**Background**

A consumer electronics brand sells controllers and sensors to hobbyists and schools. It needs a four-wheel-drive robot car chassis kit for them, made under contract and sold loose for the owner to build. The owner adds the controller, battery, wiring and sensors.

**Goals**

- Carry 1 kg on top, and turn on the spot with it.
- At 6 V, each wheel turns 240 rpm free and gives 0.078 N m at stall. The car reaches at least 0.7 m/s unloaded and draws about 3.6 W running light.
- Offer at least 350 cm² of flat mounting face for M3-mounted boards, battery and sensors.
- Let a fork sensor (body 13 × 6 mm, gap 5 mm) count travel in steps of 12 mm or less.
- Clear the floor by at least 10 mm.
- Last 50 hours of stop-and-go driving indoors.

**Constraints**

- 20,000 kits a year, at a factory cost of no more than 9 US dollars.
- Assembled: within 290 × 180 × 75 mm and 600 g, without the owner's parts. Packed loose: a carton of 290 × 190 × 50 mm inside.
- The drive units must interchange with common hobby spares: 48:1 ratio; output shaft 5.4 mm round with flats 3.6 mm apart, 36.8 mm from tip to tip; two M3 holes 17.5 mm apart, 20.5 mm behind the shaft; a locating peg 4 mm across and 2 mm high, 11.25 mm behind the shaft.
- The owner builds it with a cross-head screwdriver, a soldering iron and bare hands.
- The maker is a plastics contract shop. It accepts at most two moving side parts in a tool, and no bench step that needs glue or adjustment.

---

**1. What the wheels must carry and push**

The car weighs about 0.5 kg, so with its payload it is 1.5 kg, or 3.7 N a wheel. On an uneven floor it rocks on two wheels, at 7.4 N each. I size the structure for that.

At 240 rpm, 0.7 m/s needs a wheel of at least 56 mm. I take 65 mm: π × 0.065 × 4 = 0.82 m/s. Stall then gives 0.078 / 0.0325 = 2.4 N at each tyre.

**2. Turning on the spot without steering**

A steered front axle needs a servo and linkage, and still can't turn the car in its own length. I fix all four wheels and run the two sides at different speeds. The price is tyre scrub, which grows with wheelbase over track, so I keep the wheelbase (116 mm) below the track (134 mm).

At a tyre friction of 0.7, scrub takes at most 0.7 × 3.7 N × 116/134 × 32.5 mm = 73 N mm a wheel. That is just under the 78 N mm at stall, too close to be sure of once leads, driver and fuse take their share.

**3. Two flat decks instead of a tub**

A moulded tub needs a large tool and fills the carton. One flat deck of this outline has about 250 cm² of face, short of 350. Two decks pack flat and give about 430 cm² after the gearmotors' places are taken off.

Both are the same piece: 255 × 150 × 3 mm acrylic, 100 mm wide between the wheels, with a bumper at each end and a wing at each side. Laser cutting needs no tool and makes every hole in one pass, which serves the 9-dollar aim.

If only the 36 mm wing strip carried 10 N across its two posts, 113 mm apart, the moment would be 10 × 113 / 4 = 283 N mm. Two holes leave 29.6 mm of width, so the stress is 283 / (29.6 × 3² / 6) = 6.4 MPa. In the thinnest sheet, 2.85 mm, and doubled at the holes' edges, it is 14 MPa, against about 70 MPa at break.

Six 30 mm posts part the decks. The motor tabs reach 24.5 mm above the lower deck, so 25 mm posts would leave only 0.5 mm.

**4. Motors tail to tail**

A motor in line with the axle would stand inboard of its gearbox. Two such units take 2 × (18.8 + 28) = 93.6 mm of the 96.8 mm between the gearboxes' outer faces, which leaves no room for leads or fork sensors. So the motor lies along the car and the gearbox turns the drive through a right angle.

With the motors pointing to the middle, each reaches 53.8 mm behind its axle. The 116 mm wheelbase leaves 8.4 mm between the shaft ends. Pointing outward, they would fill the bumper ends.

**5. 48:1 on two axes**

A single worm stage wastes much of a small motor's torque in sliding. I use a crown gear and three spur stages, all of module 0.5: 26/8 × 36/9 × 27/18 × 32/13 = 48. Each spur pair has 45 teeth, so all share one centre distance of 11.25 mm. The gears pass to and fro between a 2 mm steel pin and the output shaft.

A size-130 motor suits the speed: 240 × 48 = 11,520 rpm, against its 12,500 rpm bare.

The last mesh is loaded most. At stall its tooth force is 78 / 8 = 9.8 N. On 2.6 mm of face, with a form factor of about 0.3, that bends the tooth at 9.8 / (2.6 × 0.5 × 0.3) = 25 MPa, against about 40 MPa at yield for moist nylon. Its fatigue belongs in the 50-hour test, with loaded spins. Acetal runs on nylon in every mesh, lightly greased.

**6. Bearings moulded into the case**

Ball bearings would add eight bought pieces to a slow shaft. The acetal shaft runs directly in the ABS halves: 8.4 mm of bore inboard and 1.8 mm outboard, 0.3 mm of each a lead-in. The worst moment is a spin on two wheels: 7.4 N up, 0.7 × 7.4 = 5.2 N of side scrub at the floor and 9.8 N at the gear's teeth. The short bore then carries (7.4 × 33.5 + 5.2 × 32.5 + 9.8 × 11.8) / 14.3 = 37 N, or 37 / (5.4 × 1.5) = 4.6 MPa. Its wear is to be tested.

The shaft is weakest where its flats begin, 17.5 mm from the wheel's middle: (7.4 × 17.5 + 5.2 × 32.5) / 9.65 mm³ = 31 MPa, about half of acetal's strength. The sharp step there and the fatigue of a turning shaft still have to be worked out; the step may need a radius.

**7. Holding the gearmotor to a flat sheet**

A moulded bracket needs another tool, so I cut T-shaped tabs from the decks' sheet. The inner tab comes up through a slot and the outer one lies in an edge notch. Their heads bear under the deck, and two M3 × 30 screws clamp both to the gearbox.

The lower nut lies with a flat on the deck. That stops it turning and sets the height.

The wheel stands outboard of both tabs and 20.5 mm nearer the bumper. In the same spin the gearbox tips until its sleeve presses on the deck with (7.4 × 20.5 + 78) / 16.5 = 14 N. The outer tab then pulls up on the deck with (7.4 × 38.9 + 5.2 × 19.5 + 14 × 10.9) / 21.8 = 25 N. Its shoulders bear on 2 × 2.0 × 1.6 = 6.4 mm², at 4 MPa.

**8. Wheels and travel counting**

The ABS rim pushes on to the shaft's flats. Its socket is loose, with two narrow crush ribs for grip, so moulding spread changes the fit less. The hollow rubber tyre is stretched 2.5% on to the rim and needs no glue.

A 20-slot disc on the inner shaft end counts π × 65 / 20 = 10.2 mm a slot. It stands in the middle of a cross-shaped deck opening, 2 mm clear on each side, and the fork sensor fits the other arm.

A cap over the disc's socket stops on the shaft's tip. A shoulder to stop it would take an inner end stepped down to 4.8 mm, and a disc made for that wouldn't go on a common spare's 5.4 mm.

**9. Making 80,000 of each drive piece**

At four a kit, each 8,000 dollars of tooling adds 0.10 dollars a piece in the first year. So gearboxes, discs and wheels are moulded in-house, identical at all four corners.

- Laser: decks and tabs from 3 mm acrylic.
- Injection moulding: ABS gearbox halves, without side parts; black ABS encoder disc, also without, as a laser can't leave a cap on its socket; ABS rim, with two slides for the tyre seat; acetal motor pinion, idler and output shaft; nylon crown and second gears; TPU motor strap, with one slide.
- Rubber moulding: tyre, between two plates and round a loose core.
- Bought: motors, gear pins, screws, nuts and brass posts.

**10. Leads and supply**

The owner solders two leads to each motor and ties them over the soft strap, clear of the steel can. They run between the motor rows and rise through 19 mm openings in the upper deck.

The loaded car needs a 6 V supply good for 8 A. Dry AA cells sag too far for it.

Such a supply can heat a stalled motor until it burns fingers, so each motor needs a resettable fuse in its lead. Its rating has to be found by test, to pass a short loaded spin but not a lasting stall; its resistance takes torque from that spin.

**Factory assembly**

1. Press the pin into the gearbox base.
2. Add crown gear, idler, second gear and output shaft, and grease them.
3. Fit the cover and its two screws.
4. Press the pinion on the motor, slide the motor in and hook the strap over it.
5. Stretch the tyres on to the rims.

**Owner's assembly**

1. Solder and tie the leads; push on the discs.
2. Set each gearmotor between its tabs and tighten two screws finger-tight.
3. Fit the posts, with nuts below the lower deck.
4. Lead the wires up and screw down the upper deck.
5. Push on the wheels, backing up the inner shaft end through the disc's cap.

For service, a wheel pulls off, and two screws and its lead plug free a gearmotor.

**Check against the brief**

- 1 kg carried: met by the upper deck, 14 MPa of about 70. Not yet shown for the output shaft, whose 31 MPa leaves out notch and fatigue.
- Turning on the spot with 1 kg: missed on floors that grip. On a smooth floor I expect 0.06 to 0.07 N m a wheel, for seconds at a time. On a floor with friction 1 the loaded car stalls; with 0.5 kg it turns. The tyres need a harder compound that keeps friction to 0.6 even there: 0.6 × 3.7 × 116/134 × 32.5 = 62 N mm, which takes 62 / 78 × 6 = 4.8 V at the motor. Leads and driver leave 5.8 V, so the motor fuse must take less than 1 V. Compound and fuse have to be tested together, and the harder tyre costs a little push.
- 240 rpm and 0.078 N m: to be measured with 6 V at the motor. Its bare speed gives 260 rpm before gear drag; its stall torque must be 78 / 48 = 1.6 N mm plus the gears' losses, and isn't specified yet. Leads and driver leave about 5.8 V at stall, so 0.075 N m before the motor fuse takes its share.
- 0.7 m/s: expected, 0.82 at 240 rpm.
- 3.6 W: expected, 4 × 0.15 A × 6 V; the current is to be measured.
- 350 cm²: met, about 430.
- 12 mm steps and fork sensor: met, 10.2 mm; the 2 mm disc runs in the 5 mm gap.
- Floor clearance: met, 13 mm under the tab heads.
- Assembled size: met, 255 × 160 × 65 mm.
- Mass: met, about 500 g.
- Carton: met; decks and flat-lying wheels stack to 36.5 mm of 50, and a row of gearmotors beside the row of wheels takes 280 × 102 mm.
- Interchange with spares: met for ratio, holes, peg and both shaft ends; the encoder disc goes on a spare's shaft too, and stops on its tip.
- Owner's tools: met. Trimming the leads and cable ties would also take a cutter, and the lead plugs a crimping tool, so the building guide asks for leads bought cut, stripped and plugged, and for the cable ties' tails to be left on, turned away from the discs. The push forces, about 45 N for a wheel and 13 N for a disc, are to be tested.
- Tool and bench limits: met; two slides at most, no glue or adjustment.
- 50 hours: to be tested.
- 9 dollars: not costed, which must be done before release. Laser-cut decks, tabs from the same sheet, in-house moulding and four identical drives serve it.

Weak spots still open:

- Overtightened motor screws crack a tab beside its slot, as there are no washers. A thin steel strip under each pair of heads and of nuts must spread the load.
- Screw heads pass the rim with 0.9 mm to spare, from which that strip, the pieces' spread and the shaft's play have to be taken.
- No screw clamps the gearbox at its nose. If the joint opens there in a loaded spin, it needs a third screw.

To the buyer: the model that follows doesn't yet have the motor fuses, harder tyres or steel strips. The kit can't be released before all three are settled.

design.py (build123d, millimetres) builds the pieces and their assembly, and ends with product, the parts list, where each made piece names the folder of its shop programs. Its other words: bodies: what moves as one, the first standing still; joins: how the copies of a body hold; joints: a tree, each at 0 in the pose drawn; flexible: thin and springy; couples: gears, screws, belts and cables; rolls: how it runs on the floor; cables: drawn only; order: each copy with the way it comes from, and how far; show: about six seconds of the product at work; along: threaded on before the wire is fixed; carries: the load of its use; yearly: how many are made in a year; spec: the ratings, loads, sizes and flows of such a product; drives: what moves each axis; tools: tool points with their payload; tolerances: datums, sizes and fits that matter, by piece. Part 1 of 2:

FILE: design.py
"""Four-wheel smart car chassis: two acrylic decks, four 48:1 gearmotors, four wheels, skid steering.

It is sold as a loose kit, and drawn as its owner assembles and wires it.
"""

import math

from build123d import *


UP = (Align.CENTER, Align.CENTER, Align.MIN)
DOWN = (Align.CENTER, Align.CENTER, Align.MAX)
DRAFT = 1  # degrees, on moulded walls
FINE_DRAFT = 0.6  # degrees, on the gearbox, hub and ribs

# Screws, nuts and posts: M3
M3, M3_PITCH, M3_HOLE = 3, 0.5, 3.2
HEAD_D, HEAD_H = 5.6, 2.4  # ISO 7045
NUT_AF, NUT_H = 5.5, 2.4  # ISO 4032
LONG_SCREW, SHORT_SCREW, SCREW_POINT = 30, 8, 0.35
POST_L, POST_AF, POST_STUD, POST_TAPPED = 30, 4.7, 6, 7

# Deck: x across, y along; all of it is mirrored in x
SHEET = 3  # extruded, ISO 7823-2, so 2.85 to 3.15; a kit's decks and tabs are cut from one sheet
DECK_L, DECK_W, BODY_W = 255, 150, 100
BUMPER_Y = 93
BUMPER_CURVE = [(37, 123.3), (62, 112)]  # where its arcs meet
BUMPER_TIP_R = 1
WING_L, WING_R = 36, 2
AXLE_Y, MOTOR_X = 58, 39
CROSS_X, CROSS_ARMS = 22, [(6, 20), (14, 6.5)]
TAB_SLOT_L, TAB_SLOT_W, TAB_PLAY = 12, 3.4, 0.3
OPENING_D, OPENING_Y = 19, 98
SLOT_W = 3
STRAIGHT_SLOT_L, STRAIGHT_SLOT_Y = 65, 115.5
SLANT_SLOT_L, SLANT_SLOT_AT, SLANT_SLOT_ANGLE = 33, (50.2, 106.5), 30
WINDOW, WINDOW_X, WINDOW_PITCH = (4, 8), 17, 8
FRONT_WINDOWS, REAR_WINDOWS = 4, 3  # on each side
MIDDLE_WINDOW_AT = (15, 18.7)
WING_SLOT, WING_SLOT_X = (4, 14), 48.5
POSTS_AT = [(50, 99), (56.5, 0)]  # at both ends
SENSOR_HOLES = [(7, 124.2), (47, 115.8), (59, 108.8), (70, 7), (0, 3.5), (0, AXLE_Y)]  # at both ends
FRONT_HOLES = [(5, 85), (42.5, 85), (42.5, 54.5), (42.5, 37), (5, 37), (0, 33), (0, 26)]
REAR_HOLES = [(45, -12.7), (17.5, -18.5), (0, -76.3), (45, -84), (45, -89.5), (17.5, -103.5)]

# Motor tab
TAB_H, TAB_R = 32.5, 1.5
TAB_HOLE = 3.5  # lets the tab move 0.25 each way, to set its head against a thick or a thin deck
TAB_HEAD_W, TAB_HEAD_H, TAB_HEAD_R = 16, 5, 0.5
TAB_ADJUST = 3  # the lower hole is a slot, so that it takes its screw wherever the upper one puts it

# Encoder disc
DISC_D = 24.4
DISC_T = 2
DISC_SLOTS, DISC_SLOT = 20, (3.2, 1.45)
DISC_SLOT_R = 8.8  # far enough out to leave webs of 0.8
DISC_CAP_D, DISC_CAP_T = 8, 1  # closes the socket, and stops on the shaft's tip

# Gearbox, the TT pattern: the output axis is z, the nose is at +x, the halves meet on z = 0
CASE_L, CASE_H, CASE_T = 37, 22.5, 18.8
CASE_WALL = 1.3
NOSE, NOSE_R, CASE_EDGE_R = 11.2, 5, 0.5
ROOM_CORNER_R, FLOOR_R = 0.6, 0.4
REAR = NOSE - CASE_L
FLOOR = CASE_T / 2 - CASE_WALL
SLEEVE_L, SLEEVE_D, SLEEVE_T = 11.2, 22.4, 17.4
SLEEVE_PLAY = 0.2
MOUNT_X, MOUNT_PITCH, MOUNT_HOLE = -20.5, 17.5, 3.15
PINS_MEET = CASE_T / 4  # the corner holes are cored from both sides
CASE_SCREW_AT, CASE_SCREW_HEAD, CASE_SCREW_SEAT = (-23.1, 5.7), (3.2, 1.4), (3.4, 1.6)
CASE_SCREW_D, CASE_SCREW_L, CASE_SCREW_HOLE, CASE_SCREW_PILOT = 1.7, 14, 1.9, 1.3
MOUNT_BOSS_D, CASE_SCREW_BOSS_D = 5.2, 5
CORING_AT, CORING_D, CORING_DEPTH = (-24, 9.3), 1.6, 4.5
DOWEL_AT, DOWEL_D, DOWEL_L, DOWEL_BOSS_D, DOWEL_PLAY = (8.2, 8.2), 1.6, 2, 3.6, 0.1
LUG_L, LUG_W, LUG_T, LUG_HOLE = 5, 5, 2.8, 2.2
PEG_D, PEG_H = 4, 2
PEG_DIMPLE = (1.5, 0.3)
SHAFT_RING_D, SHAFT_RING_H = 7.6, 0.3
HOOK_X, HOOK_W, HOOK_H, HOOK_LIP, HOOK_BACK, HOOK_RAMP = -31.7, 5, 2, 0.8, 0.8, 2.6
HOOK_WINDOW = (1.8, 5.6)
BOSS_D, BOSS_FOOT_D, BOSS_FOOT_Z = 7.7, 8.6, 4.8  # carries the output shaft and the idler
PIN_D, PIN_L, PIN_BOSS_D, PIN_FOOT = 2, 18, 4.6, 8.4  # ISO 2338
PIN_HEADROOM = 0.7  # in the cover's socket: an ISO 2338 pin of this length may be 0.5 longer
PIN_PRESS = 0.03  # only stands the pin up for assembly; two blind sockets keep it
CLEARANCE, END_PLAY, LEAD_IN = 0.2, 0.1, 0.3
PIN_PLAY, JOURNAL_PLAY = 0.1, 0.15  # running fits on the steel pin and on the output shaft
FIT_BAND = 0.04  # plus or minus, on the moulded bores and journals

# Gears: teeth and profile shift; 26/8 x 36/9 x 27/18 x 32/13 = 48
MODULE, PRESSURE_ANGLE, BACKLASH, TIP_LAND = 0.5, 20, 0.1, 0.2
# With the bores' play taken up, every spur mesh keeps a contact ratio over 1.15.
ADDENDUM, TIP_CLEARANCE = 1.2, 0.2  # in modules
TOOTH_LEAD_IN = 0.4  # on the end of each pinion
MOTOR_PINION, CROWN_TEETH = (8, 0.3), 26
CROWN_PINION, IDLER_WHEEL = (9, 0.2), (36, -0.2)
IDLER_PINION, SECOND_WHEEL = (18, 0), (27, 0)
SECOND_PINION, OUTPUT_WHEEL = (13, 0.3), (32, -0.3)
PIN_X = -MODULE * (CROWN_PINION[0] + IDLER_WHEEL[0]) / 2
CROWN_RADII = (6.2, 7.15)
CROWN_Z = (-4.1, -2.75, -1.65, 2.9)  # web, roots, tips, end of its pinion
IDLER_Z = (-1.2, 0.6, 4.9)  # wheel, pinion, its end
SECOND_Z = (CROWN_Z[-1] + END_PLAY, 4.6, 7.8)  # wheel, pinion, its end
OUTPUT_Z = (IDLER_Z[-1] + END_PLAY, 7.6, SECOND_Z[-1])  # wheel, collar, its end
PINION_L, PINION_HUB_D, PINION_HUB_L = 4, 3.8, 2.5
PINION_PRESS = 0.01  # barely stretches the thin ring under the teeth; the rotor's knurl drives the hub
IDLER_GATE_R, SECOND_GATE_R, GATE_WELL = 5.5, 4, (2.2, 0.6)  # each gate's scar stays under the gear's back

# Output shaft: the TT standard, 5.4 with two flats
SHAFT_D, SHAFT_AF, SHAFT_L, SHAFT_FLAT_L = 5.4, 3.6, 36.8, 7.9
SHAFT_CORE_D = 1.6

# Push fits, made by hand: the socket is loose by the first size, and tight by the second between two narrow ribs
WHEEL_FIT, DISC_FIT, CRUSH_RIB_W = (0.05, 0.1), (0.1, 0.1), 0.5  # about 45 N and 13 N
WHEEL_RIB_BAND, DISC_RIB_BAND = (-0.08, 0), (-0.1, 0.04)  # under and over, between the ribs, so that no socket comes out loose

# Motor, size 130: its axis is x, its front is at x = 0
CAN_D, CAN_AF, CAN_L, CAN_R = 20.1, 15.1, 20, 0.9
CAP_L, CAP_R, CAP_BOSS_D, CAP_BOSS_L = 5, 2.6, 8, 2
CAN_WALL, CAP_WALL, CAN_BOSS_D, CAN_BOSS_L = 0.5, 1.2, 6.1, 1.6
CRIMP_W, CRIMP_L, CRIMP_DEPTH, CRIMP_TAB_W = 3.6, 1.8, 1.1, 2
VENT, VENT_AT = (8, 0.9), (-9.5, 3.3)  # slits in the flats, where the magnets' stops are lanced
MAGNET_SLIT = (0.5, 4)
ROTOR_SHAFT_D, ROTOR_FRONT, ROTOR_L, BUSH_D = 2, 9, 37, 2.04
KNURL_TEETH, KNURL_H = 12, 0.04  # straight knurl under the pinion's hub
STACK_D, STACK_HUB_D, STACK_X, STACK_L, STACK_SHOE, STACK_ARM, STACK_GAP = 12.6, 3.8, -5, 8.5, 0.9, 2.2, 1.8
COIL_RADII, COIL_W, COIL_HEAD = (0.9, 4.6), 5.2, 1.6
MAGNET_X, MAGNET_L, MAGNET_W, AIR_GAP = -3.2, 12, 11, 0.4
COMMUTATOR_D, COMMUTATOR_X, COMMUTATOR_L, VARISTOR = 4, -17, 6.3, (8.5, 0.8)
BRUSH_X, BRUSH_W, BRUSH_T, TERMINAL_Y, TERMINAL_Z = -22.3, 2, 0.3, 5.4, -10.8
TERMINAL_COLLAR = (3.4, 1.8, 0.8)  # keeps the solder off the can
MOTOR_END = REAR - CAN_L - CAP_L

# Motor strap
STRAP_T, STRAP_W, STRAP_RING_D = 1, 8.5, 12.4
STRAP_EYE, STRAP_EYE_R, STRAP_WINDOW, STRAP_BAR = (10.5, 11.5), 2, (5.4, 6.2), 2.5
STRAP_STRETCH = 0.5  # at the hooks, so that it pulls the motor onto its seat

# Wheel: its axis is z, the show face is at +z
WHEEL_D, WHEEL_W = 65, 26
RIM_D, RIM_W, RIM_BORE = 52, 24.6, 45.8
RIM_SEAT_D, FLANGE_T = 48.6, 1.3
LIP_D, LIP_STEP, RIM_CORNER_R = 48.4, 0.5, 0.4
LEAN = 0.2  # draft of the show face's short walls
RIDGE_D, RIDGE_W = 50.4, 1.2  # keeps each bead against its flange
RING_BORE, RING_Z = 42, (7, 8.5)
SPOKES, SPOKE_TIP_W, SPOKE_TAPER, SPOKE_ROOT_R = 5, 5.6, 14, 4.5
SPOKE_TOP, SPOKE_TIP_TOP, SPOKE_WALL, SPOKE_SKIRT = 12, 10.8, 1.5, 1.1
DISH_BACK_D = 15.8
DISH_D, DISH_FLOOR_D, DISH_Z = 17, 13.6, 6.2
HUB_CAP_D, HUB_CAP_Z, HUB_CAP_T = 9.5, 11, 2
STUD_D, STUD_H, STUD_CIRCLE = 1.3, 1.2, 11.6
HUB_D, HUB_PROUD, SOCKET_L = 11.4, 4.5, 8.4
HUB_END = -WHEEL_W / 2 - HUB_PROUD
RIB_T, RIB_Z, RIB_HEEL_R, RIB_HEEL_Z = 1.1, 5.2, 20, 0.5
PIP_D, PIP_R, PIP_Z = 2.2, 18.5, 5
TYRE_WALL, TYRE_ROOM_R, BEAD_T = 1.8, 3.5, 2.2
TYRE_STRETCH = 1.2  # beads and rebates are moulded this much smaller than the rim
TYRE_BORE = RIM_SEAT_D - TYRE_STRETCH
SHOULDER_R, BEAD_BEVEL = 2.2, 1
TREAD_BLOCKS, TREAD_DEPTH, TREAD_GROOVE = 25, 0.5, 2.2
MIDDLE_ROW, SHOULDER_ROW, TREAD_SLANT = (0.7, 6.2), (7.6, 12), 28

# Leads, their ties and their plugs (JST XH, two poles)
LEAD_D, LEAD_X, LEAD_BEND, LEAD_TIGHT_BEND = 1.4, 5, 10, 4.4
TIE_X, TIE_W, TIE_T, TIE_HEAD = -42, 2.5, 1, (4.7, 5, 3.6)
TIE_TAIL, TIE_TAIL_Y = 26, -1.2  # off the middle, so that a left and a right tail pass each other
STRAP_AT_TIE = 9.5  # its back, from the motor's axis
LEAD_Y, LEAD_Z = 3.3, -STRAP_AT_TIE - LEAD_D / 2  # the tie holds the leads on the soft strap, 2 off the steel can
PLUG, PLUG_PITCH, PLUG_Y = (5.8, 7.8, 4.1), 2.5, 74

# Heights and places in the car
AXLE_Z = WHEEL_D / 2
LOWER_Z = AXLE_Z - MOUNT_PITCH / 2 - NUT_AF / 2 - SHEET  # the lower nuts lie with a flat on the deck
UPPER_Z = LOWER_Z + SHEET + POST_L
TAB_Y = AXLE_Y + MOUNT_X
TAB_HOLE_Z = AXLE_Z - MOUNT_PITCH / 2 - LOWER_Z
WHEEL_SEAT = SHAFT_L / 2 - SHAFT_FLAT_L
DISC_SEAT = CROSS_X + DISC_T / 2 - MOTOR_X  # puts the disc in the middle of the cross opening
WHEEL_X = MOTOR_X + WHEEL_SEAT - HUB_END
CORNERS = {"front right": (1, 1), "front left": (-1, 1), "rear left": (-1, -1), "rear right": (1, -1)}


def slope(degrees):
    return math.tan(math.radians(degrees))


def both_sides(points):
    return sorted({(side * x, y) for x, y in points for side in (1, -1)})


def both_ends(points):
    return sorted({(x, end * y) for x, y in points for end in (1, -1)})


def four_corners(*points):
    return both_sides(both_ends(points))


def corners_at(sketch, *points):
    return [sketch.vertices().sort_by_distance(Vector(point))[0] for point in points]


def flatted(diameter, across_flats):
    """A circle with two flats, which face +y and -y."""
    with BuildSketch() as section:
        Circle(diameter / 2)
        Rectangle(diameter + 1, across_flats, mode=Mode.INTERSECT)
    return section.sketch


def push_socket(diameter, play, crush):
    """A socket for the flatted shaft, with a crush rib on each round side."""
    bore = flatted(diameter + play, SHAFT_AF + play)
    with BuildSketch() as socket:
        add(bore)
        Rectangle(2 * diameter, CRUSH_RIB_W, mode=Mode.SUBTRACT)
        add(flatted(diameter - crush, CRUSH_RIB_W))
    return socket.sketch


# ---------------------------------------------------------------- laser-cut pieces, and the moulded encoder disc


def make_deck():
    with BuildPart() as deck:
        with BuildSketch() as plan:
            with BuildLine():
                arc = TangentArc((0, DECK_L / 2), BUMPER_CURVE[0], tangent=(1, 0))
                for end in (BUMPER_CURVE[1], (DECK_W / 2, BUMPER_Y)):
                    arc = TangentArc(arc @ 1, end, tangent=arc % 1)
                Polyline(arc @ 1, (BODY_W / 2, BUMPER_Y), (BODY_W / 2, WING_L / 2), (DECK_W / 2, WING_L / 2), (DECK_W / 2, 0))
                mirror(about=Plane.XZ)
                mirror(about=Plane.YZ)
            make_face()
            tips = [v for v in plan.vertices() if abs(v.X) > DECK_W / 2 - 0.01]
            fillet([v for v in tips if abs(v.Y) > WING_L], BUMPER_TIP_R)
            fillet([v for v in tips if 1 < abs(v.Y) < WING_L], WING_R)
        extrude(amount=SHEET)

        with BuildSketch():  # motor mounts: a slot and a notch for the tabs, a cross for the disc and its sensor
            tab_x = (CASE_T + SHEET) / 2
            with Locations(four_corners((MOTOR_X - tab_x, TAB_Y), (MOTOR_X + tab_x, TAB_Y))):
                Rectangle(TAB_SLOT_W, TAB_SLOT_L)
            with Locations(four_corners((CROSS_X, AXLE_Y))):
                for arm in CROSS_ARMS:
                    Rectangle(*arm)
        extrude(amount=SHEET, mode=Mode.SUBTRACT)

        with BuildSketch():  # sensor slots in the bumpers
            with Locations(both_ends([(0, STRAIGHT_SLOT_Y)])):
                SlotOverall(STRAIGHT_SLOT_L, SLOT_W)
            for x, y in four_corners(SLANT_SLOT_AT):
                with Locations((x, y)):
                    SlotOverall(SLANT_SLOT_L, SLOT_W, rotation=-math.copysign(SLANT_SLOT_ANGLE, x * y))
        extrude(amount=SHEET, mode=Mode.SUBTRACT)

        with BuildSketch():  # cable openings and windows
            with Locations(both_ends([(0, OPENING_Y)])):
                Circle(OPENING_D / 2)
            front = [(WINDOW_X + k * WINDOW_PITCH, BUMPER_Y) for k in range(FRONT_WINDOWS)]
            rear = [(WINDOW_X + k * WINDOW_PITCH, -BUMPER_Y) for k in range(REAR_WINDOWS)]
            with Locations(both_sides([*front, *rear, MIDDLE_WINDOW_AT])):
                Rectangle(*WINDOW)
            with Locations(both_sides([(WING_SLOT_X, 0)])):
                Rectangle(*WING_SLOT)
        extrude(amount=SHEET, mode=Mode.SUBTRACT)

        with Locations(four_corners(*POSTS_AT, *SENSOR_HOLES) + both_sides(FRONT_HOLES + REAR_HOLES)):
            Hole(M3_HOLE / 2)
    return deck.part


def make_motor_tab():
    """A T whose shoulders, on y = 0, bear under the deck."""
    with BuildPart() as tab:
        with BuildSketch() as outline:
            Rectangle(TAB_SLOT_L - TAB_PLAY, TAB_H - TAB_HEAD_H, align=(Align.CENTER, Align.MIN))
            fillet(outline.vertices().group_by(Axis.Y)[-1], TAB_R)
            Rectangle(TAB_HEAD_W, TAB_HEAD_H, align=(Align.CENTER, Align.MAX))
            fillet(outline.vertices().group_by(Axis.Y)[0], TAB_HEAD_R)
            with Locations((0, TAB_HOLE_Z)):
                SlotCenterToCenter(TAB_ADJUST, M3_HOLE, rotation=90, mode=Mode.SUBTRACT)
        extrude(amount=SHEET)
        with Locations((0, TAB_HOLE_Z + MOUNT_PITCH)):
            Hole(TAB_HOLE / 2)
    return tab.part


def make_encoder_disc():
    """Its socket opens at the top, and is closed below by a cap that stops on the shaft's tip."""
    socket, tip = push_socket(SHAFT_D, *DISC_FIT), DISC_T - DISC_SEAT - SHAFT_L / 2
    with BuildPart() as disc:
        with BuildSketch():
            Circle(DISC_D / 2)
            with PolarLocations(DISC_SLOT_R, DISC_SLOTS):
                Rectangle(*DISC_SLOT, mode=Mode.SUBTRACT)
        extrude(amount=DISC_T)
        with Locations((0, 0, tip - DISC_CAP_T)):
            Cylinder(DISC_CAP_D / 2, DISC_CAP_T - tip, align=UP)
        extrude(Plane.XY.offset(tip) * socket, DISC_T - tip, mode=Mode.SUBTRACT)
    return disc.part


# ---------------------------------------------------------------- gearbox


def core_pin(diameter, tip, root):
    """The room of a drafted pin along z, which has this diameter at its tip."""
    way = Plane(origin=(0, 0, tip), z_dir=(0, 0, root - tip))
    return Solid.make_cone(diameter / 2, diameter / 2 + abs(root - tip) * slope(FINE_DRAFT), abs(root - tip), way)


def lead_in(diameter, z, way):
    """The chamfer at the mouth of a bore that opens at z, toward +z (way 1) or -z (way -1)."""
    return Solid.make_cone(diameter / 2 + LEAD_IN, diameter / 2 - LEAD_IN, 2 * LEAD_IN, Plane(origin=(0, 0, z), z_dir=(0, 0, -way)))


def shaft_bore_d(z):
    """A running bore for the output shaft's long journal, which thickens toward its gear by the draft."""
    return SHAFT_D + JOURNAL_PLAY + 2 * (WHEEL_SEAT + z) * slope(FINE_DRAFT)


def shaft_bore(low, high):
    """The shaft enters at the high end."""
    return core_pin(shaft_bore_d(low), low, high) + lead_in(shaft_bore_d(high), high, 1)


def leaning_end(x, lean):
    """All that lies behind a face which starts at x on the parting and leans forward by that angle."""
    with BuildPart() as beyond:
        with BuildSketch(Plane.XZ):
            Polygon((x, 0), (x + CASE_T * slope(lean), CASE_T), (x - CASE_L, CASE_T), (x - CASE_L, 0), align=None)
        extrude(amount=CASE_H, both=True)
    return beyond.part


def gear_room():
    with BuildPart() as room:
        with BuildSketch() as plan:
            with Locations((NOSE - CASE_L / 2, 0)):
                Rectangle(CASE_L - 2 * CASE_WALL, CASE_H - 2 * CASE_WALL)
            for at, boss in ((DOWEL_AT, DOWEL_BOSS_D), ((MOUNT_X, MOUNT_PITCH / 2), MOUNT_BOSS_D), (CASE_SCREW_AT, CASE_SCREW_BOSS_D)):
                with Locations(both_ends([at])):
                    Circle(boss / 2, mode=Mode.SUBTRACT)
            with Locations(both_ends([(NOSE, CASE_H / 2)])):  # the corners behind the bosses are solid
                Rectangle(NOSE_R + CASE_WALL, NOSE_R + CASE_WALL, mode=Mode.SUBTRACT)
            with Locations(both_ends([(REAR, MOUNT_PITCH / 2)])):
                Rectangle(2 * (MOUNT_X - REAR), NOSE_R, mode=Mode.SUBTRACT)
            fillet(plan.vertices(), ROOM_CORNER_R)
        extrude(amount=FLOOR, taper=FINE_DRAFT)
        fillet(room.edges().group_by(Axis.Z)[-1], FLOOR_R)
    return room.part


def motor_cradle(front):
    """The room for the can, from x = front out through the sleeve's mouth."""
    return extrude(Plane.YZ.offset(front) * flatted(CAN_D + SLEEVE_PLAY, CAN_AF + SLEEVE_PLAY), -2 * SLEEVE_L)


def gearbox_half():
    """What base and cover share: gear room, motor sleeve, strap hook and mounting holes. The open side is on z = 0."""
    sleeve, room, flat = flatted(SLEEVE_D, SLEEVE_T), gear_room(), SLEEVE_T / 2
    cradle = motor_cradle(REAR + CASE_WALL) & leaning_end(REAR + CAN_AF / 2 * slope(FINE_DRAFT), -FINE_DRAFT)
    sleeve_end = leaning_end(REAR - SLEEVE_L, FINE_DRAFT)
    with BuildPart() as half:
        with BuildSketch() as plan:
            with Locations((NOSE - CASE_L / 2, 0)):
                Rectangle(CASE_L, CASE_H)
            fillet(plan.vertices().group_by(Axis.X)[-1], NOSE_R)
        extrude(amount=CASE_T / 2, taper=FINE_DRAFT)
        fillet(half.edges().group_by(Axis.Z)[-1].sort_by(Axis.X)[1:], CASE_EDGE_R)

        with BuildSketch(Plane.YZ.offset(REAR + CASE_WALL / 2)):  # motor sleeve
            add(sleeve)
            Rectangle(CASE_H, CASE_T, align=(Align.CENTER, Align.MIN), mode=Mode.INTERSECT)
        extrude(amount=-SLEEVE_L - CASE_WALL)
        for hollow in (sleeve_end, cradle, room):
            add(hollow, mode=Mode.SUBTRACT)
        with Locations(Plane.YZ.offset(REAR)):  # centres the motor's front boss
            Cylinder((CAN_BOSS_D + END_PLAY) / 2, 2 * (CAN_BOSS_L + CLEARANCE), mode=Mode.SUBTRACT)

        with BuildSketch(Plane.XZ):  # strap hook, with a ramp behind it
            under, top = flat + STRAP_T + END_PLAY, flat + HOOK_H
            Polygon((HOOK_X - HOOK_RAMP, flat), (HOOK_X, flat), (HOOK_X, under), (HOOK_X + HOOK_LIP, under), (HOOK_X + HOOK_LIP, top), (HOOK_X - HOOK_BACK, top), align=None)
        extrude(amount=HOOK_W / 2, both=True)
        with Locations((HOOK_X + HOOK_WINDOW[0] / 2, 0, flat)):  # the core reaches the hook's lip through this window
            Box(*HOOK_WINDOW, CASE_WALL, align=DOWN, mode=Mode.SUBTRACT)

        with Locations(both_ends([(MOUNT_X, MOUNT_PITCH / 2)])):
            add([core_pin(MOUNT_HOLE, PINS_MEET, root) for root in (0, CASE_T / 2)], mode=Mode.SUBTRACT)
        with Locations((0, 0, CASE_T / 2)):
            Cylinder(SHAFT_RING_D / 2, SHAFT_RING_H, align=UP)
    return half.part


def make_gearbox_base():
    half = gearbox_half()
    boss_top, pin_boss_top = END_PLAY - IDLER_Z[0], END_PLAY - CROWN_Z[0]
    with BuildPart() as base:
        add(half)
        # The shaft's boss is slim where the crown gear passes it.
        for x, diameter, top in ((0, BOSS_D, boss_top), (0, BOSS_FOOT_D, BOSS_FOOT_Z), (PIN_X, PIN_BOSS_D, pin_boss_top)):
            with Locations((x, 0, top)):
                Cone(diameter / 2, diameter / 2 + (FLOOR - top) * slope(FINE_DRAFT), FLOOR - top, align=UP)
        add(shaft_bore(-CASE_T / 2 - SHAFT_RING_H, -boss_top), rotation=(180, 0, 0), mode=Mode.SUBTRACT)
        with Locations((PIN_X, 0, pin_boss_top)):
            Cylinder((PIN_D - PIN_PRESS) / 2, PIN_FOOT - pin_boss_top, align=UP, mode=Mode.SUBTRACT)
            add(lead_in(PIN_D, 0, -1), mode=Mode.SUBTRACT)
        with Locations(both_ends([CORING_AT])):
            add(core_pin(CORING_D, CASE_T / 2 - CORING_DEPTH, CASE_T / 2), mode=Mode.SUBTRACT)

        with Locations((NOSE - CASE_WALL, 0)):  # nose lug; its root keys into the cover
            Box(LUG_L + CASE_WALL, LUG_W, LUG_T, align=(Align.MIN, Align.CENTER, Align.CENTER))
        fillet(base.faces().sort_by(Axis.X)[-1].edges().filter_by(Axis.Z), CASE_EDGE_R)
        with Locations((NOSE + LUG_L / 2, 0)):
            Hole(LUG_HOLE / 2)

        with Locations(both_ends([DOWEL_AT])):
            Cylinder(DOWEL_D / 2, DOWEL_L, align=DOWN)
        chamfer(base.edges().group_by(Axis.Z)[0], LEAD_IN)
        with Locations(both_ends([CASE_SCREW_AT])):
            add([core_pin(CASE_SCREW_PILOT, PINS_MEET, root) for root in (0, CASE_T / 2)], mode=Mode.SUBTRACT)
    return base.part


def make_gearbox_cover():
    half = gearbox_half()
    thrust = OUTPUT_Z[-1] + END_PLAY
    with BuildPart() as cover:
        add(half)
        with Locations((PIN_X, 0, CASE_T / 2)):  # locating peg, which holds the gear pin's socket
            Cylinder(PEG_D / 2, PEG_H, align=UP)
        fillet(cover.edges().group_by(Axis.Z)[-1], CASE_EDGE_R)
        with Locations((PIN_X, 0, CASE_T / 2 + PEG_H)):
            Cone(PEG_DIMPLE[0] / 2 - PEG_DIMPLE[1], PEG_DIMPLE[0] / 2, PEG_DIMPLE[1], align=DOWN, mode=Mode.SUBTRACT)
        with Locations((0, 0, thrust)):
            Cylinder(BOSS_FOOT_D / 2, FLOOR - thrust, align=UP)
        add([core_pin(SHAFT_D + JOURNAL_PLAY, WHEEL_SEAT, thrust), lead_in(shaft_bore_d(-thrust), thrust, -1)], mode=Mode.SUBTRACT)
        with Locations((PIN_X, 0, thrust)):
            Cylinder(PIN_BOSS_D / 2, FLOOR - thrust, align=UP)
            Cylinder((PIN_D + PIN_PLAY) / 2, PIN_L - PIN_FOOT - thrust + PIN_HEADROOM, align=UP, mode=Mode.SUBTRACT)
            add(lead_in(PIN_D + PIN_PLAY, 0, -1), mode=Mode.SUBTRACT)

        with Locations((NOSE, 0)):  # notch for the lug
            Box(4 * CASE_WALL, LUG_W + CLEARANCE, LUG_T + CLEARANCE, mode=Mode.SUBTRACT)
        with Locations(both_ends([DOWEL_AT])):
            Cylinder((DOWEL_D + DOWEL_PLAY) / 2, 2 * DOWEL_L, align=UP, mode=Mode.SUBTRACT)
            add(lead_in(DOWEL_D + DOWEL_PLAY, 0, -1), mode=Mode.SUBTRACT)
        with Locations(both_ends([CORING_AT])):  # cored from inside, so that the screws' side stays plain
            add(core_pin(CORING_D, CORING_DEPTH, 0), mode=Mode.SUBTRACT)
        with Locations(both_ends([CASE_SCREW_AT])):
            add([core_pin(CASE_SCREW_HOLE, PINS_MEET, root) for root in (0, CASE_T / 2)], mode=Mode.SUBTRACT)
            add(core_pin(CASE_SCREW_SEAT[0], CASE_T / 2 - CASE_SCREW_SEAT[1], CASE_T / 2), mode=Mode.SUBTRACT)
    return cover.part


def half_tooth_angle(gear, radius):
    """Half the angle that an involute tooth takes up at this radius; below the base circle its flanks are radial."""
    teeth, shift = gear
    pressure = math.radians(PRESSURE_ANGLE)
    there = math.acos(min(1, MODULE * teeth / 2 * math.cos(pressure) / radius))
    thickness = MODULE * (math.pi / 2 + 2 * shift * math.tan(pressure)) - BACKLASH / 2
    return thickness / (MODULE * teeth) + math.tan(pressure) - pressure - math.tan(there) + there


def spur_outline(gear, addendum=ADDENDUM):
    """Involute teeth with round roots, one of them on +x."""
    teeth, shift = gear
    pitch = MODULE * teeth / 2
    root, foot, tip = [pitch + MODULE * (shift + height) for height in (-addendum - TIP_CLEARANCE, -addendum, addendum)]
    while 2 * tip * half_tooth_angle(gear, tip) < TIP_LAND:
        tip -= 0.01
    start = max(foot, pitch * math.cos(math.radians(PRESSURE_ANGLE)))

    def point(side, radius, turn=0):
        angle = turn + side * half_tooth_angle(gear, radius)
        return radius * math.cos(angle), radius * math.sin(angle)

    with BuildLine() as tooth:
        for side in (-1, 1):
            ThreePointArc([point(side, r) for r in (start, 0.6 * start + 0.4 * tip, tip)])
            if start > foot:
                Line(point(side, foot), point(side, start))
        Line(point(-1, tip), point(1, tip))
        ThreePointArc(point(1, foot), point(0, root, math.pi / teeth), point(-1, foot, 2 * math.pi / teeth))
    return Face(Wire([place * edge for place in PolarLocations(0, teeth).local_locations for edge in tooth.edges()]))


def pinion_teeth(gear, low, high, addendum=ADDENDUM):
    """Teeth from low to high, chamfered at the high end, where they slide into mesh."""
    outline = spur_outline(gear, addendum)
    end = outline.bounding_box().max.X - TOOTH_LEAD_IN
    with BuildPart() as teeth:
        extrude(Plane.XY.offset(low) * outline, high - low)
        with Locations((0, 0, high)):
            Cone(end + high - low, end, high - low, align=DOWN, mode=Mode.INTERSECT)
    return teeth.part


def pin_bore(back):
    """A running bore on the gear pin, which enters at the gear's back."""
    return Solid.make_cylinder((PIN_D + PIN_PLAY) / 2, CASE_T, Plane.XY.offset(back)) + lead_in(PIN_D + PIN_PLAY, back, -1)


def crown_tooth_section(radius):
    """At each radius a crown tooth is the rack that rolls with the motor pinion there."""
    rolling = radius * MOTOR_PINION[0] / CROWN_TEETH
    flank = math.tan(math.acos(MODULE * MOTOR_PINION[0] / 2 * math.cos(math.radians(PRESSURE_ANGLE)) / rolling))
    half = rolling * (math.pi / MOTOR_PINION[0] - half_tooth_angle(MOTOR_PINION, rolling)) - BACKLASH / 2
    root, tip = [(half - (z + rolling) * flank, z) for z in CROWN_Z[1:3]]
    with BuildSketch(Plane.YZ.offset(radius)) as section:
        Polygon(root, tip, (-tip[0], tip[1]), (-root[0], root[1]), align=None)
    return section.sketch


def make_motor_pinion():
    teeth = pinion_teeth(MOTOR_PINION, -PINION_L, 0, addendum=1)
    with BuildPart() as pinion:
        add(teeth)
        with Locations((0, 0, -PINION_L)):
            Cylinder(PINION_HUB_D / 2, PINION_HUB_L, align=DOWN)
        Hole((ROTOR_SHAFT_D - PINION_PRESS) / 2)
        with Locations((0, 0, -PINION_L - PINION_HUB_L)):  # lead-in
            Cone(ROTOR_SHAFT_D / 2 + LEAD_IN / 2, ROTOR_SHAFT_D / 2 - LEAD_IN / 2, LEAD_IN, align=UP, mode=Mode.SUBTRACT)
    return pinion.part


def make_crown_gear():
    web, roots, _, end = CROWN_Z
    inner, outer = CROWN_RADII
    tooth = loft([crown_tooth_section(inner), crown_tooth_section(outer + END_PLAY)]) & Cylinder(outer, CASE_T)
    pinion = pinion_teeth(CROWN_PINION, roots, end)
    with BuildPart() as crown:
        with Locations((0, 0, web)):
            Cylinder(outer, roots - web, align=UP)
        with PolarLocations(0, CROWN_TEETH):
            add(tooth)
        add(pinion)
        add(pin_bore(web), mode=Mode.SUBTRACT)
    return crown.part


def compound_gear(wheel, pinion, levels, bore, gate_r):
    wheel, pinion = spur_outline(wheel), pinion_teeth(pinion, *levels[1:])
    well_d, well_depth = GATE_WELL
    with BuildPart() as gear:
        extrude(Plane.XY.offset(levels[0]) * wheel, levels[1] - levels[0])
        add(pinion)
        add(bore, mode=Mode.SUBTRACT)
        with Locations((gate_r, 0, levels[0])):
            Cone(well_d / 2, (well_d - well_depth) / 2, well_depth, align=UP, mode=Mode.SUBTRACT)
    return gear.part


def make_idler_gear():
    return compound_gear(IDLER_WHEEL, IDLER_PINION, IDLER_Z, shaft_bore(IDLER_Z[0], IDLER_Z[-1]), IDLER_GATE_R)


def make_second_gear():
    return compound_gear(SECOND_WHEEL, SECOND_PINION, SECOND_Z, pin_bore(SECOND_Z[0]), SECOND_GATE_R)


def make_output_shaft():
    teeth, ends = spur_outline(OUTPUT_WHEEL), flatted(SHAFT_D, SHAFT_AF)
    with BuildPart() as shaft:
        extrude(Plane.XY.offset(-SHAFT_L / 2) * ends, SHAFT_L)
        chamfer(shaft.edges().group_by(Axis.Z)[0] + shaft.edges().group_by(Axis.Z)[-1], LEAD_IN)
        add([core_pin(SHAFT_D, end * WHEEL_SEAT, OUTPUT_Z[1]) for end in (1, -1)])  # journals, drafted from the gear
        with Locations((0, 0, OUTPUT_Z[1])):  # thrust collar
            Cylinder(BOSS_D / 2, OUTPUT_Z[2] - OUTPUT_Z[1], align=UP)
        extrude(Plane.XY.offset(OUTPUT_Z[0]) * teeth, OUTPUT_Z[1] - OUTPUT_Z[0])
        add([core_pin(SHAFT_CORE_D, 0, end * SHAFT_L / 2) for end in (1, -1)], mode=Mode.SUBTRACT)
    return shaft.part


def strap_room(grow=0):
    """What the strap goes round, seen from above; grow gives its outer side."""
    knee = HOOK_X + STRAP_BAR - STRAP_EYE[0]
    leg = [(REAR, SLEEVE_T / 2 + grow), (knee, SLEEVE_T / 2 + grow), (MOTOR_END + CAP_R, CAN_AF / 2 + grow), (MOTOR_END - grow, CAN_AF / 2 + grow)]
    with BuildSketch(Plane.XZ) as room:
        Polygon(*leg, *[(x, -z) for x, z in reversed(leg)], align=None)
        fillet(room.vertices().group_by(Axis.X)[0], CAP_R - END_PLAY + grow)
    return room.sketch


def make_motor_strap():
    """A soft U round the end cap, in the gearbox's coordinates."""
    front, flat = HOOK_X + STRAP_BAR, SLEEVE_T / 2
    band = strap_room(STRAP_T) - strap_room()
    with BuildPart() as strap:
        extrude(band, STRAP_W / 2, both=True)
        split(bisect_by=Plane.YZ.offset(front), keep=Keep.BOTTOM)
        with BuildSketch(Plane.XY.offset(flat), Plane.XY.offset(-flat - STRAP_T)):  # eyes for the hooks
            with Locations((front - STRAP_EYE[0] / 2, 0)):
                RectangleRounded(*STRAP_EYE, STRAP_EYE_R)
        extrude(amount=STRAP_T)
        with BuildSketch():
            with Locations((HOOK_X - STRAP_STRETCH - STRAP_WINDOW[0] / 2, 0)):
                RectangleRounded(*STRAP_WINDOW, CASE_EDGE_R)
        extrude(amount=SLEEVE_T, both=True, mode=Mode.SUBTRACT)
        with BuildSketch(Plane.YZ.offset(MOTOR_END)):  # ring round the rear bearing
            Circle(STRAP_RING_D / 2)
            Rectangle(STRAP_RING_D, CAN_AF - 2 * (CAP_R - END_PLAY), mode=Mode.INTERSECT)
        extrude(amount=-STRAP_T)
        with Locations(Plane.YZ.offset(MOTOR_END)):
            Cylinder((CAP_BOSS_D + CLEARANCE) / 2, 4 * STRAP_T, mode=Mode.SUBTRACT)
    return strap.part


# ---------------------------------------------------------------- motor 130, bought as one unit
# Its sintered bush, magnet clip and commutator bars are not drawn apart


def make_motor_can():
    outside, inside = flatted(CAN_D, CAN_AF), flatted(CAN_D - 2 * CAN_WALL, CAN_AF - 2 * CAN_WALL)
    with BuildPart() as can:
        extrude(Plane.YZ * outside, -CAN_L)
        fillet(can.faces().sort_by(Axis.X)[-1].edges(), CAN_R)
        extrude(Plane.YZ.offset(-CAN_R) * inside, -CAN_L, mode=Mode.SUBTRACT)
        with Locations(Plane.YZ):  # front bush
            Cylinder(CAN_BOSS_D / 2, CAN_BOSS_L, align=UP)
            Hole(BUSH_D / 2)
        with Locations(both_ends([(-CAN_L, CAN_D / 2)])):  # two notches, each with a tab that is bent into the end cap
            Box(2 * CRIMP_L, 2 * CRIMP_DEPTH, CRIMP_W, mode=Mode.SUBTRACT)
        with BuildSketch():
            root, skin = CRIMP_L - CAN_L, math.sqrt(CAN_D**2 - CRIMP_TAB_W**2) / 2
            floor = CAN_D / 2 - CRIMP_DEPTH
            Polygon((root, skin - CAN_WALL), (root, skin), (-CAN_L, floor + CAN_WALL), (-CAN_L, floor), align=None)
            mirror(about=Plane.XZ)
        extrude(amount=CRIMP_TAB_W / 2, both=True)
        with Locations(both_ends([VENT_AT])):
            Box(*VENT, CAN_D, mode=Mode.SUBTRACT)
        with Locations((MAGNET_X + MAGNET_SLIT[0] / 2, 0)):
            Box(MAGNET_SLIT[0], 2 * CAN_D, MAGNET_SLIT[1], mode=Mode.SUBTRACT)
    return can.part


def make_motor_end_cap():
    outside, spigot, room = [flatted(CAN_D - 2 * wall, CAN_AF - 2 * wall) for wall in (0, CAN_WALL, CAN_WALL + CAP_WALL)]
    with BuildPart() as cap:
        extrude(Plane.YZ.offset(-CAN_L) * outside, -CAP_L)
        fillet(cap.faces().sort_by(Axis.X)[0].edges(), CAP_R)
        extrude(Plane.YZ.offset(-CAN_L) * spigot, CRIMP_L + 1)
        extrude(Plane.YZ.offset(CAP_WALL - CAN_L - CAP_L) * room, 2 * CAP_L, mode=Mode.SUBTRACT)
        with Locations(Plane.YZ.offset(-CAN_L - CAP_L)):  # rear bearing
            Cylinder(CAP_BOSS_D / 2, CAP_BOSS_L, align=DOWN)
            Hole(BUSH_D / 2)
        with Locations(both_ends([(-CAN_L, CAN_D / 2)])):  # grooves for the can's tabs
            Box(2 * CAP_L, 2 * CRIMP_DEPTH, CRIMP_W, mode=Mode.SUBTRACT)
        with Locations(both_ends([(BRUSH_X, TERMINAL_Y)])):  # a collar and a slot for each brush
            with Locations((0, 0, CAP_WALL - CAN_AF / 2)):
                Box(*TERMINAL_COLLAR[:2], CAP_WALL + TERMINAL_COLLAR[2], align=DOWN)
            Box(BRUSH_W, BRUSH_T, CAN_AF, align=DOWN, mode=Mode.SUBTRACT)
    return cap.part


def make_motor_magnet():
    with BuildPart() as magnet:
        with BuildSketch(Plane.YZ.offset(MAGNET_X)):
            Circle(CAN_D / 2 - CAN_WALL)
            Circle(STACK_D / 2 + AIR_GAP, mode=Mode.SUBTRACT)
            Rectangle(CAN_D, MAGNET_W, align=(Align.MIN, Align.CENTER), mode=Mode.INTERSECT)
        extrude(amount=-MAGNET_L)
    return magnet.part


def make_motor_brush():
    """A leaf on the commutator, whose tail is the solder terminal."""
    touch, knee = (COMMUTATOR_D + BRUSH_T) / 2, -COMMUTATOR_D
    with BuildPart() as brush:
        with BuildSketch(Plane.YZ):
            line = [(TERMINAL_Y, TERMINAL_Z), (TERMINAL_Y, knee), (touch, knee / 4), (touch, -knee / 2)]
            Polygon(*[(y + BRUSH_T / 2, z) for y, z in line], *[(y - BRUSH_T / 2, z) for y, z in reversed(line)], align=None)
        extrude(amount=BRUSH_W / 2, both=True)
        with Locations(Plane.XZ):  # eye for the lead
            with Locations((0, TERMINAL_Z + BRUSH_W / 2)):
                Hole(BRUSH_W / 4)
    return brush.part


def make_motor_rotor():
    knurl_plane = Plane.YZ.offset(ROTOR_FRONT - PINION_L)
    with BuildPart() as rotor:
        with BuildSketch(Plane.YZ.offset(STACK_X)):  # three laminated poles
            Circle(STACK_D / 2)
            Circle(STACK_D / 2 - STACK_SHOE, mode=Mode.SUBTRACT)
            with PolarLocations(STACK_D / 2, 3, start_angle=60):
                Rectangle(STACK_D / 2, STACK_GAP, mode=Mode.SUBTRACT)
            with PolarLocations(0, 3):
                Rectangle((STACK_D - STACK_SHOE) / 2, STACK_ARM, align=(Align.MIN, Align.CENTER))
            Circle(STACK_HUB_D / 2)
        extrude(amount=-STACK_L)
        with Locations(Plane.YZ.offset(ROTOR_FRONT)):
            Cylinder(ROTOR_SHAFT_D / 2, ROTOR_L, align=DOWN)
        chamfer(rotor.edges().group_by(Axis.X)[0] + rotor.edges().group_by(Axis.X)[-1], LEAD_IN)
        with Locations(knurl_plane):  # the knurl's ridges stand as high as its grooves are deep
            Cylinder(ROTOR_SHAFT_D, PINION_HUB_L, align=DOWN, mode=Mode.SUBTRACT)
        with BuildSketch(knurl_plane):
            radii, step = [ROTOR_SHAFT_D / 2 + KNURL_H, ROTOR_SHAFT_D / 2 - KNURL_H] * KNURL_TEETH, math.pi / KNURL_TEETH
            Polygon(*[(r * math.cos(k * step), r * math.sin(k * step)) for k, r in enumerate(radii)], align=None)
        extrude(amount=-PINION_HUB_L)
    return rotor.part


def make_motor_winding():
    rotor = make_motor_rotor()
    with BuildPart() as winding:
        poles = [Plane(origin=(STACK_X - STACK_L / 2, 0, 0), x_dir=(1, 0, 0), z_dir=(0, 1, 0)).rotated((120 * k, 0, 0)) for k in range(3)]
        with BuildSketch(*[pole.offset(COIL_RADII[0]) for pole in poles]):
            RectangleRounded(STACK_L + 2 * COIL_HEAD, COIL_W, COIL_HEAD)
        extrude(amount=COIL_RADII[1] - COIL_RADII[0])
        add(rotor, mode=Mode.SUBTRACT)
    return winding.part


def make_motor_commutator():
    with BuildPart() as commutator:
        with Locations(Plane.YZ.offset(COMMUTATOR_X)):
            Cylinder(COMMUTATOR_D / 2, COMMUTATOR_L, align=DOWN)
            Cylinder(VARISTOR[0] / 2, VARISTOR[1], align=DOWN)  # varistor ring against brush noise
            Hole(ROTOR_SHAFT_D / 2)
    return commutator.part


# ---------------------------------------------------------------- wheel


def spoke_window(grow=0):
    """The opening between two spokes, about +x; grow widens it all round."""
    between = math.radians(180 / SPOKES)
    side = between + math.radians(SPOKE_TAPER)
    reach = math.asin(SPOKE_TIP_W / RING_BORE)
    x, y = RING_BORE / 2 * math.cos(between - reach), RING_BORE / 2 * math.sin(between - reach)
    apex = x - y / math.tan(side) - grow / math.sin(side)
    with BuildSketch() as window:
        Polygon((apex, 0), (apex + RIM_D, -RIM_D * math.tan(side)), (apex + RIM_D, RIM_D * math.tan(side)), align=None)
        fillet(window.vertices().sort_by(Axis.X)[0], SPOKE_ROOT_R + grow)
    return window.sketch


def spoke_star():
    """Five domed spokes, open at the back between two skirts."""
    ring, back = RING_BORE / 2, RING_Z[0]
    windows = [Plane.XY.offset(back).rotated((0, 0, (k + 0.5) * 360 / SPOKES)) for k in range(SPOKES)]
    opening, skirt = spoke_window(), spoke_window(SPOKE_SKIRT)
    with BuildPart() as hollow:
        with BuildSketch(Plane.XZ):
            reach, roof = ring - SPOKE_WALL, SPOKE_TOP - SPOKE_WALL
            Polygon((0, back), (reach, back), (reach - LEAN, SPOKE_TIP_TOP - SPOKE_WALL), (DISH_D / 2, roof), (0, roof), align=None)
        revolve(axis=Axis.Z)
        for plane in windows:
            extrude(plane * skirt, RIM_W / 2, taper=-DRAFT, mode=Mode.SUBTRACT)
    with BuildPart() as star:
        with BuildSketch(Plane.XZ) as dome:
            with BuildLine():
                top = TangentArc((DISH_D / 2, SPOKE_TOP), (ring - LEAN, SPOKE_TIP_TOP), tangent=(1, 0))
                Polyline(top @ 1, (ring + LEAN, back), (0, back), (0, SPOKE_TOP), top @ 0)
            make_face()
            fillet(corners_at(dome, top @ 1), SPOKE_WALL)
        revolve(axis=Axis.Z)
        for plane in windows:
            extrude(plane * opening, RIM_W / 2, taper=-DRAFT, mode=Mode.SUBTRACT)
        flanks = [face for face in star.faces() if 0 < face.normal_at().Z < slope(2 * DRAFT)]
        fillet([edge for face in flanks for edge in face.edges() if edge.bounding_box().min.Z > RING_Z[1]], RIM_CORNER_R)
        add(hollow.part, mode=Mode.SUBTRACT)
    return star.part


def spoke_rib():
    """Behind each spoke, from the dish to the barrel, with a pad for an ejector pin."""
    barrel, ring, under_tip = (RIM_BORE + RIM_SEAT_D) / 4, sum(RING_Z) / 2, SPOKE_TIP_TOP - SPOKE_SKIRT
    with BuildPart() as rib:
        with BuildSketch(Plane.XZ):
            Polygon((DISH_FLOOR_D / 2, RIB_Z), (RIB_HEEL_R, RIB_Z), (barrel, RIB_HEEL_Z), (barrel, ring), (RIB_HEEL_R, ring),
                    (RIB_HEEL_R, under_tip), (DISH_D / 2, SPOKE_TOP - SPOKE_SKIRT), align=None)
        extrude(amount=RIB_T / 2, both=True)
        draft(rib.faces().filter_by(Axis.Y), Plane.XY.offset(RIB_Z), -FINE_DRAFT)
        with Locations((PIP_R, 0)):
            add(core_pin(PIP_D, PIP_Z, under_tip))
    return rib.part

def make_rim():
    edge, bore, seat, ring = RIM_W / 2, RIM_BORE / 2, RIM_SEAT_D / 2, RING_BORE / 2
    star, rib, socket = spoke_star(), spoke_rib(), push_socket(SHAFT_D, *WHEEL_FIT)
    mouth, core = flatted(SHAFT_D + 2 * LEAD_IN, SHAFT_AF + 2 * LEAD_IN), flatted(SHAFT_D - LEAD_IN, SHAFT_AF)
    with BuildPart() as rim:
        with BuildSketch(Plane.XZ) as barrel:  # two flanges, two bead ridges, and the ring that the spokes end on
            bead = edge - FLANGE_T
            ridge = bead - BEAD_T
            outside = [(seat, ridge - RIDGE_W), (RIDGE_D / 2, ridge - RIDGE_W), (RIDGE_D / 2, ridge), (seat, ridge), (seat, bead), (RIM_D / 2, bead), (RIM_D / 2, edge),
                       (LIP_D / 2, edge), (LIP_D / 2 - LIP_STEP, edge - LIP_STEP)]
            roots = (bore - LEAN, RING_Z[1]), (bore - (edge + RING_Z[0]) * slope(FINE_DRAFT), RING_Z[0])
            inside = [(bore + LEAN, edge - LIP_STEP), roots[0], (ring, RING_Z[1]), (ring, RING_Z[0]), roots[1], (bore, LIP_STEP - edge)]
            Polygon(*[(r, -z) for r, z in reversed(outside)], *outside, *inside, align=None)
            fillet(corners_at(barrel, *roots, (RIM_D / 2, edge), (RIM_D / 2, -edge)), RIM_CORNER_R)
        revolve(axis=Axis.Z)
        add(star)

        with BuildSketch(Plane.XZ) as hub:  # the hub and the back of the dish
            back, top = DISH_Z - SPOKE_WALL, SPOKE_TOP - SPOKE_SKIRT
            root = HUB_D / 2 + (back - HUB_END) * slope(FINE_DRAFT), back
            Polygon((0, HUB_END), (HUB_D / 2, HUB_END), root, (DISH_BACK_D / 2, back), (DISH_D / 2 + SPOKE_SKIRT, top), (0, top), align=None)
            fillet(corners_at(hub, root, (HUB_D / 2, HUB_END)), RIM_CORNER_R)
        revolve(axis=Axis.Z)
        with PolarLocations(0, SPOKES):
            add(rib)

        with BuildSketch(Plane.XZ) as dish:  # round the hub cap, with five mock wheel nuts
            cap_edge = HUB_CAP_D / 2 - LEAN, HUB_CAP_Z
            Polygon((0, HUB_CAP_Z), cap_edge, (HUB_CAP_D / 2, DISH_Z), (DISH_FLOOR_D / 2, DISH_Z), (DISH_D / 2, SPOKE_TOP), (DISH_D / 2, edge), (0, edge), align=None)
            fillet(corners_at(dish, cap_edge), 2 * RIM_CORNER_R)
        revolve(axis=Axis.Z, mode=Mode.SUBTRACT)
        with Locations((0, 0, DISH_Z)):
            with PolarLocations(STUD_CIRCLE / 2, SPOKES):
                Cylinder(STUD_D / 2, STUD_H, align=UP)

        grip_end = HUB_END + SOCKET_L  # socket for the TT shaft; its core goes on to hollow the hub
        extrude(Plane.XY.offset(HUB_END) * socket, SOCKET_L, mode=Mode.SUBTRACT)
        extrude(Plane.XY.offset(grip_end) * core, HUB_CAP_Z - HUB_CAP_T - grip_end, taper=FINE_DRAFT, mode=Mode.SUBTRACT)
        extrude(Plane.XY.offset(HUB_END) * mouth, 2 * LEAD_IN, taper=45, mode=Mode.SUBTRACT)
    return rim.part


def tyre_section(sunk, side=WHEEL_W / 2, shoulder=SHOULDER_R):
    """A cross-section from the rim's seat outward, with a round crown that is sunk by so much under the tread."""
    with BuildSketch(Plane.XZ) as section:
        Circle(WHEEL_D / 2 - sunk)
        with Locations((TYRE_BORE / 2, 0)):
            Rectangle(WHEEL_D, 2 * side, align=(Align.MIN, Align.CENTER), mode=Mode.INTERSECT)
        fillet([v for v in section.vertices() if v.X > RIM_D / 2 and abs(v.Y) > side - 0.01], shoulder)
    return section.sketch


def make_tyre():
    side, flange, foot = WHEEL_W / 2, (RIM_D - TYRE_STRETCH) / 2, TYRE_BORE / 2
    bead, block = RIM_W / 2 - FLANGE_T, math.pi * WHEEL_D / TREAD_BLOCKS - TREAD_GROOVE
    full, carcass = [revolve(tyre_section(sunk), Axis.Z) for sunk in (0, TREAD_DEPTH)]
    room = tyre_section(TREAD_DEPTH + TYRE_WALL, bead - BEAD_T, TYRE_ROOM_R)  # hollow, open toward the rim between two beads

    with BuildPart() as blocks:  # one pitch of tread: two slanted blocks and two shoulder blocks
        with BuildSketch(Plane.YZ.offset(RIM_D / 2 + BEAD_BEVEL)):
            near, far = MIDDLE_ROW
            lean = (far - near) / 2 * slope(TREAD_SLANT)
            Polygon((-block / 2 - lean, near), (block / 2 - lean, near), (block / 2 + lean, far), (-block / 2 + lean, far), align=None)
            with Locations((lean, sum(SHOULDER_ROW) / 2)):
                Rectangle(block, SHOULDER_ROW[1] - SHOULDER_ROW[0])
            mirror(about=Plane.XZ)
        extrude(amount=(WHEEL_D - RIM_D) / 2)
        add(full, mode=Mode.INTERSECT)

    with BuildPart() as tyre:
        add(carcass)
        with PolarLocations(0, TREAD_BLOCKS):
            add(blocks.part)
        revolve(room, Axis.Z, mode=Mode.SUBTRACT)
        with BuildSketch(Plane.XZ):  # rebates for the rim's flanges
            Polygon((foot, bead), (flange, bead), (flange, RIM_W / 2), (RIM_D / 2 + BEAD_BEVEL, side), (foot, side), align=None)
            mirror(about=Plane.XZ)
        revolve(axis=Axis.Z, mode=Mode.SUBTRACT)
    return tyre.part


# ---------------------------------------------------------------- standard parts


def pan_head_screw(diameter, length, head_d, head_h, point):
    with BuildPart() as screw:
        Cylinder(head_d / 2, head_h, align=UP)
        fillet(screw.edges().group_by(Axis.Z)[-1], 0.55 * head_h)
        Cylinder(diameter / 2, length, align=DOWN)
        chamfer(screw.edges().group_by(Axis.Z)[0], point)
        with BuildSketch(Plane.XY.offset(head_h)):  # cross recess
            Rectangle(0.52 * head_d, 0.13 * head_d)
            Rectangle(0.13 * head_d, 0.52 * head_d)
        extrude(amount=-0.6 * head_h, mode=Mode.SUBTRACT)
    return screw.part


def make_motor_screw():
    return pan_head_screw(M3, LONG_SCREW, HEAD_D, HEAD_H, SCREW_POINT)


def make_deck_screw():
    return pan_head_screw(M3, SHORT_SCREW, HEAD_D, HEAD_H, SCREW_POINT)


def make_gearbox_screw():
    return pan_head_screw(CASE_SCREW_D, CASE_SCREW_L, *CASE_SCREW_HEAD, CASE_SCREW_D / 3)


def hexagon(across_flats, length):
    """Hexagon bar with turned ends; two flats face +y and -y."""
    with BuildPart() as bar:
        Cylinder(0.59 * across_flats, length, align=UP)
        chamfer(bar.edges().filter_by(GeomType.CIRCLE), 0.08 * across_flats)
        with BuildSketch():
            RegularPolygon(across_flats / 2, 6, major_radius=False)
        extrude(amount=length, mode=Mode.INTERSECT)
    return bar.part


def make_nut():
    blank = hexagon(NUT_AF, NUT_H)
    with BuildPart() as nut:
        add(blank)
        Hole(M3 / 2)
    return nut.part


def make_post():
    blank = hexagon(POST_AF, POST_L)
    with BuildPart() as post:
        add(blank)
        Cylinder(M3 / 2, POST_STUD, align=DOWN)
        chamfer(post.edges().group_by(Axis.Z)[0], SCREW_POINT)
        with Locations((0, 0, POST_L)):
            Hole(M3 / 2, POST_TAPPED)
    return post.part


def make_gear_pin():
    with BuildPart() as pin:
        Cylinder(PIN_D / 2, PIN_L, align=UP)
        chamfer(pin.edges().filter_by(GeomType.CIRCLE), PIN_D / 10)
    return pin.part


def make_cable_tie():
    """Drawn round the can, the strap and both leads, in the gearbox's coordinates."""
    can, over_leads = flatted(CAN_D, CAN_AF), LEAD_Z - LEAD_D / 2
    with BuildSketch() as bundle:
        add(can)
        corner = bundle.vertices().sort_by(Axis.X)[-1].X
        upper = [(corner, CAN_AF / 2), (STRAP_W / 2, STRAP_AT_TIE)]
        lower = [(LEAD_Y + LEAD_D / 4, over_leads), (corner, -CAN_AF / 2)]
        Polygon(*lower, *upper, *[(-y, z) for y, z in reversed(lower + upper)], align=None)
    with BuildPart() as tie:
        with BuildSketch(Plane.YZ.offset(TIE_X)):
            add(bundle.sketch)
            offset(amount=TIE_T)
            add(bundle.sketch, mode=Mode.SUBTRACT)
        extrude(amount=TIE_W / 2, both=True)
        with Locations((TIE_X, 0, over_leads - TIE_T / 2)):  # ratchet head
            Box(*TIE_HEAD, align=DOWN)
        fillet(tie.edges().group_by(Axis.Z)[0], TIE_T / 2)
        with Locations((TIE_X, TIE_TAIL_Y, over_leads - TIE_T / 2)):  # the tail is left on, and lies across the car
            Box(TIE_W, TIE_T, TIE_HEAD[2] + TIE_TAIL, align=DOWN)
    return tie.part


def make_lead_plug():
    """The leads enter at y = 0; two ribs key it in its socket."""
    # The two crimped contacts are not drawn
    width, length, height = PLUG
    with BuildPart() as plug:
        Box(width, length, height, align=(Align.CENTER, Align.MAX, Align.MIN))
        with Locations(both_sides([(width / 2 - 1, -length / 2)])):
            with Locations((0, 0, height)):
                Box(0.8, length - 2, 0.6, align=UP)
        with Locations(Plane.XZ.offset(length)):
            with Locations(both_sides([(PLUG_PITCH / 2, height / 2)])):
                Box(1, 1, length, mode=Mode.SUBTRACT)
    return plug.part


# ---------------------------------------------------------------- places


def gearmotor_frame(side, end):
    """Nose toward the bumper, peg outboard, terminals inboard."""
    return Plane(origin=(side * MOTOR_X, end * AXLE_Y, AXLE_Z), x_dir=(0, end, 0), z_dir=(side, 0, 0))


def at_corners(*places):
    return [gearmotor_frame(*corner).location * place for corner in CORNERS.values() for place in places]


def tab_places():
    """Each motor's inner tab, then its outer one."""
    return [Plane(origin=(side * (MOTOR_X + way * (CASE_T + SHEET) / 2) - SHEET / 2, end * TAB_Y, LOWER_Z), x_dir=(0, 1, 0), z_dir=(1, 0, 0)).location
            for side, end in CORNERS.values() for way in (-1, 1)]


def plug_place(side, end):
    return Location((side * LEAD_X, end * PLUG_Y, UPPER_Z + SHEET), (0, 0, 90 - 90 * end))
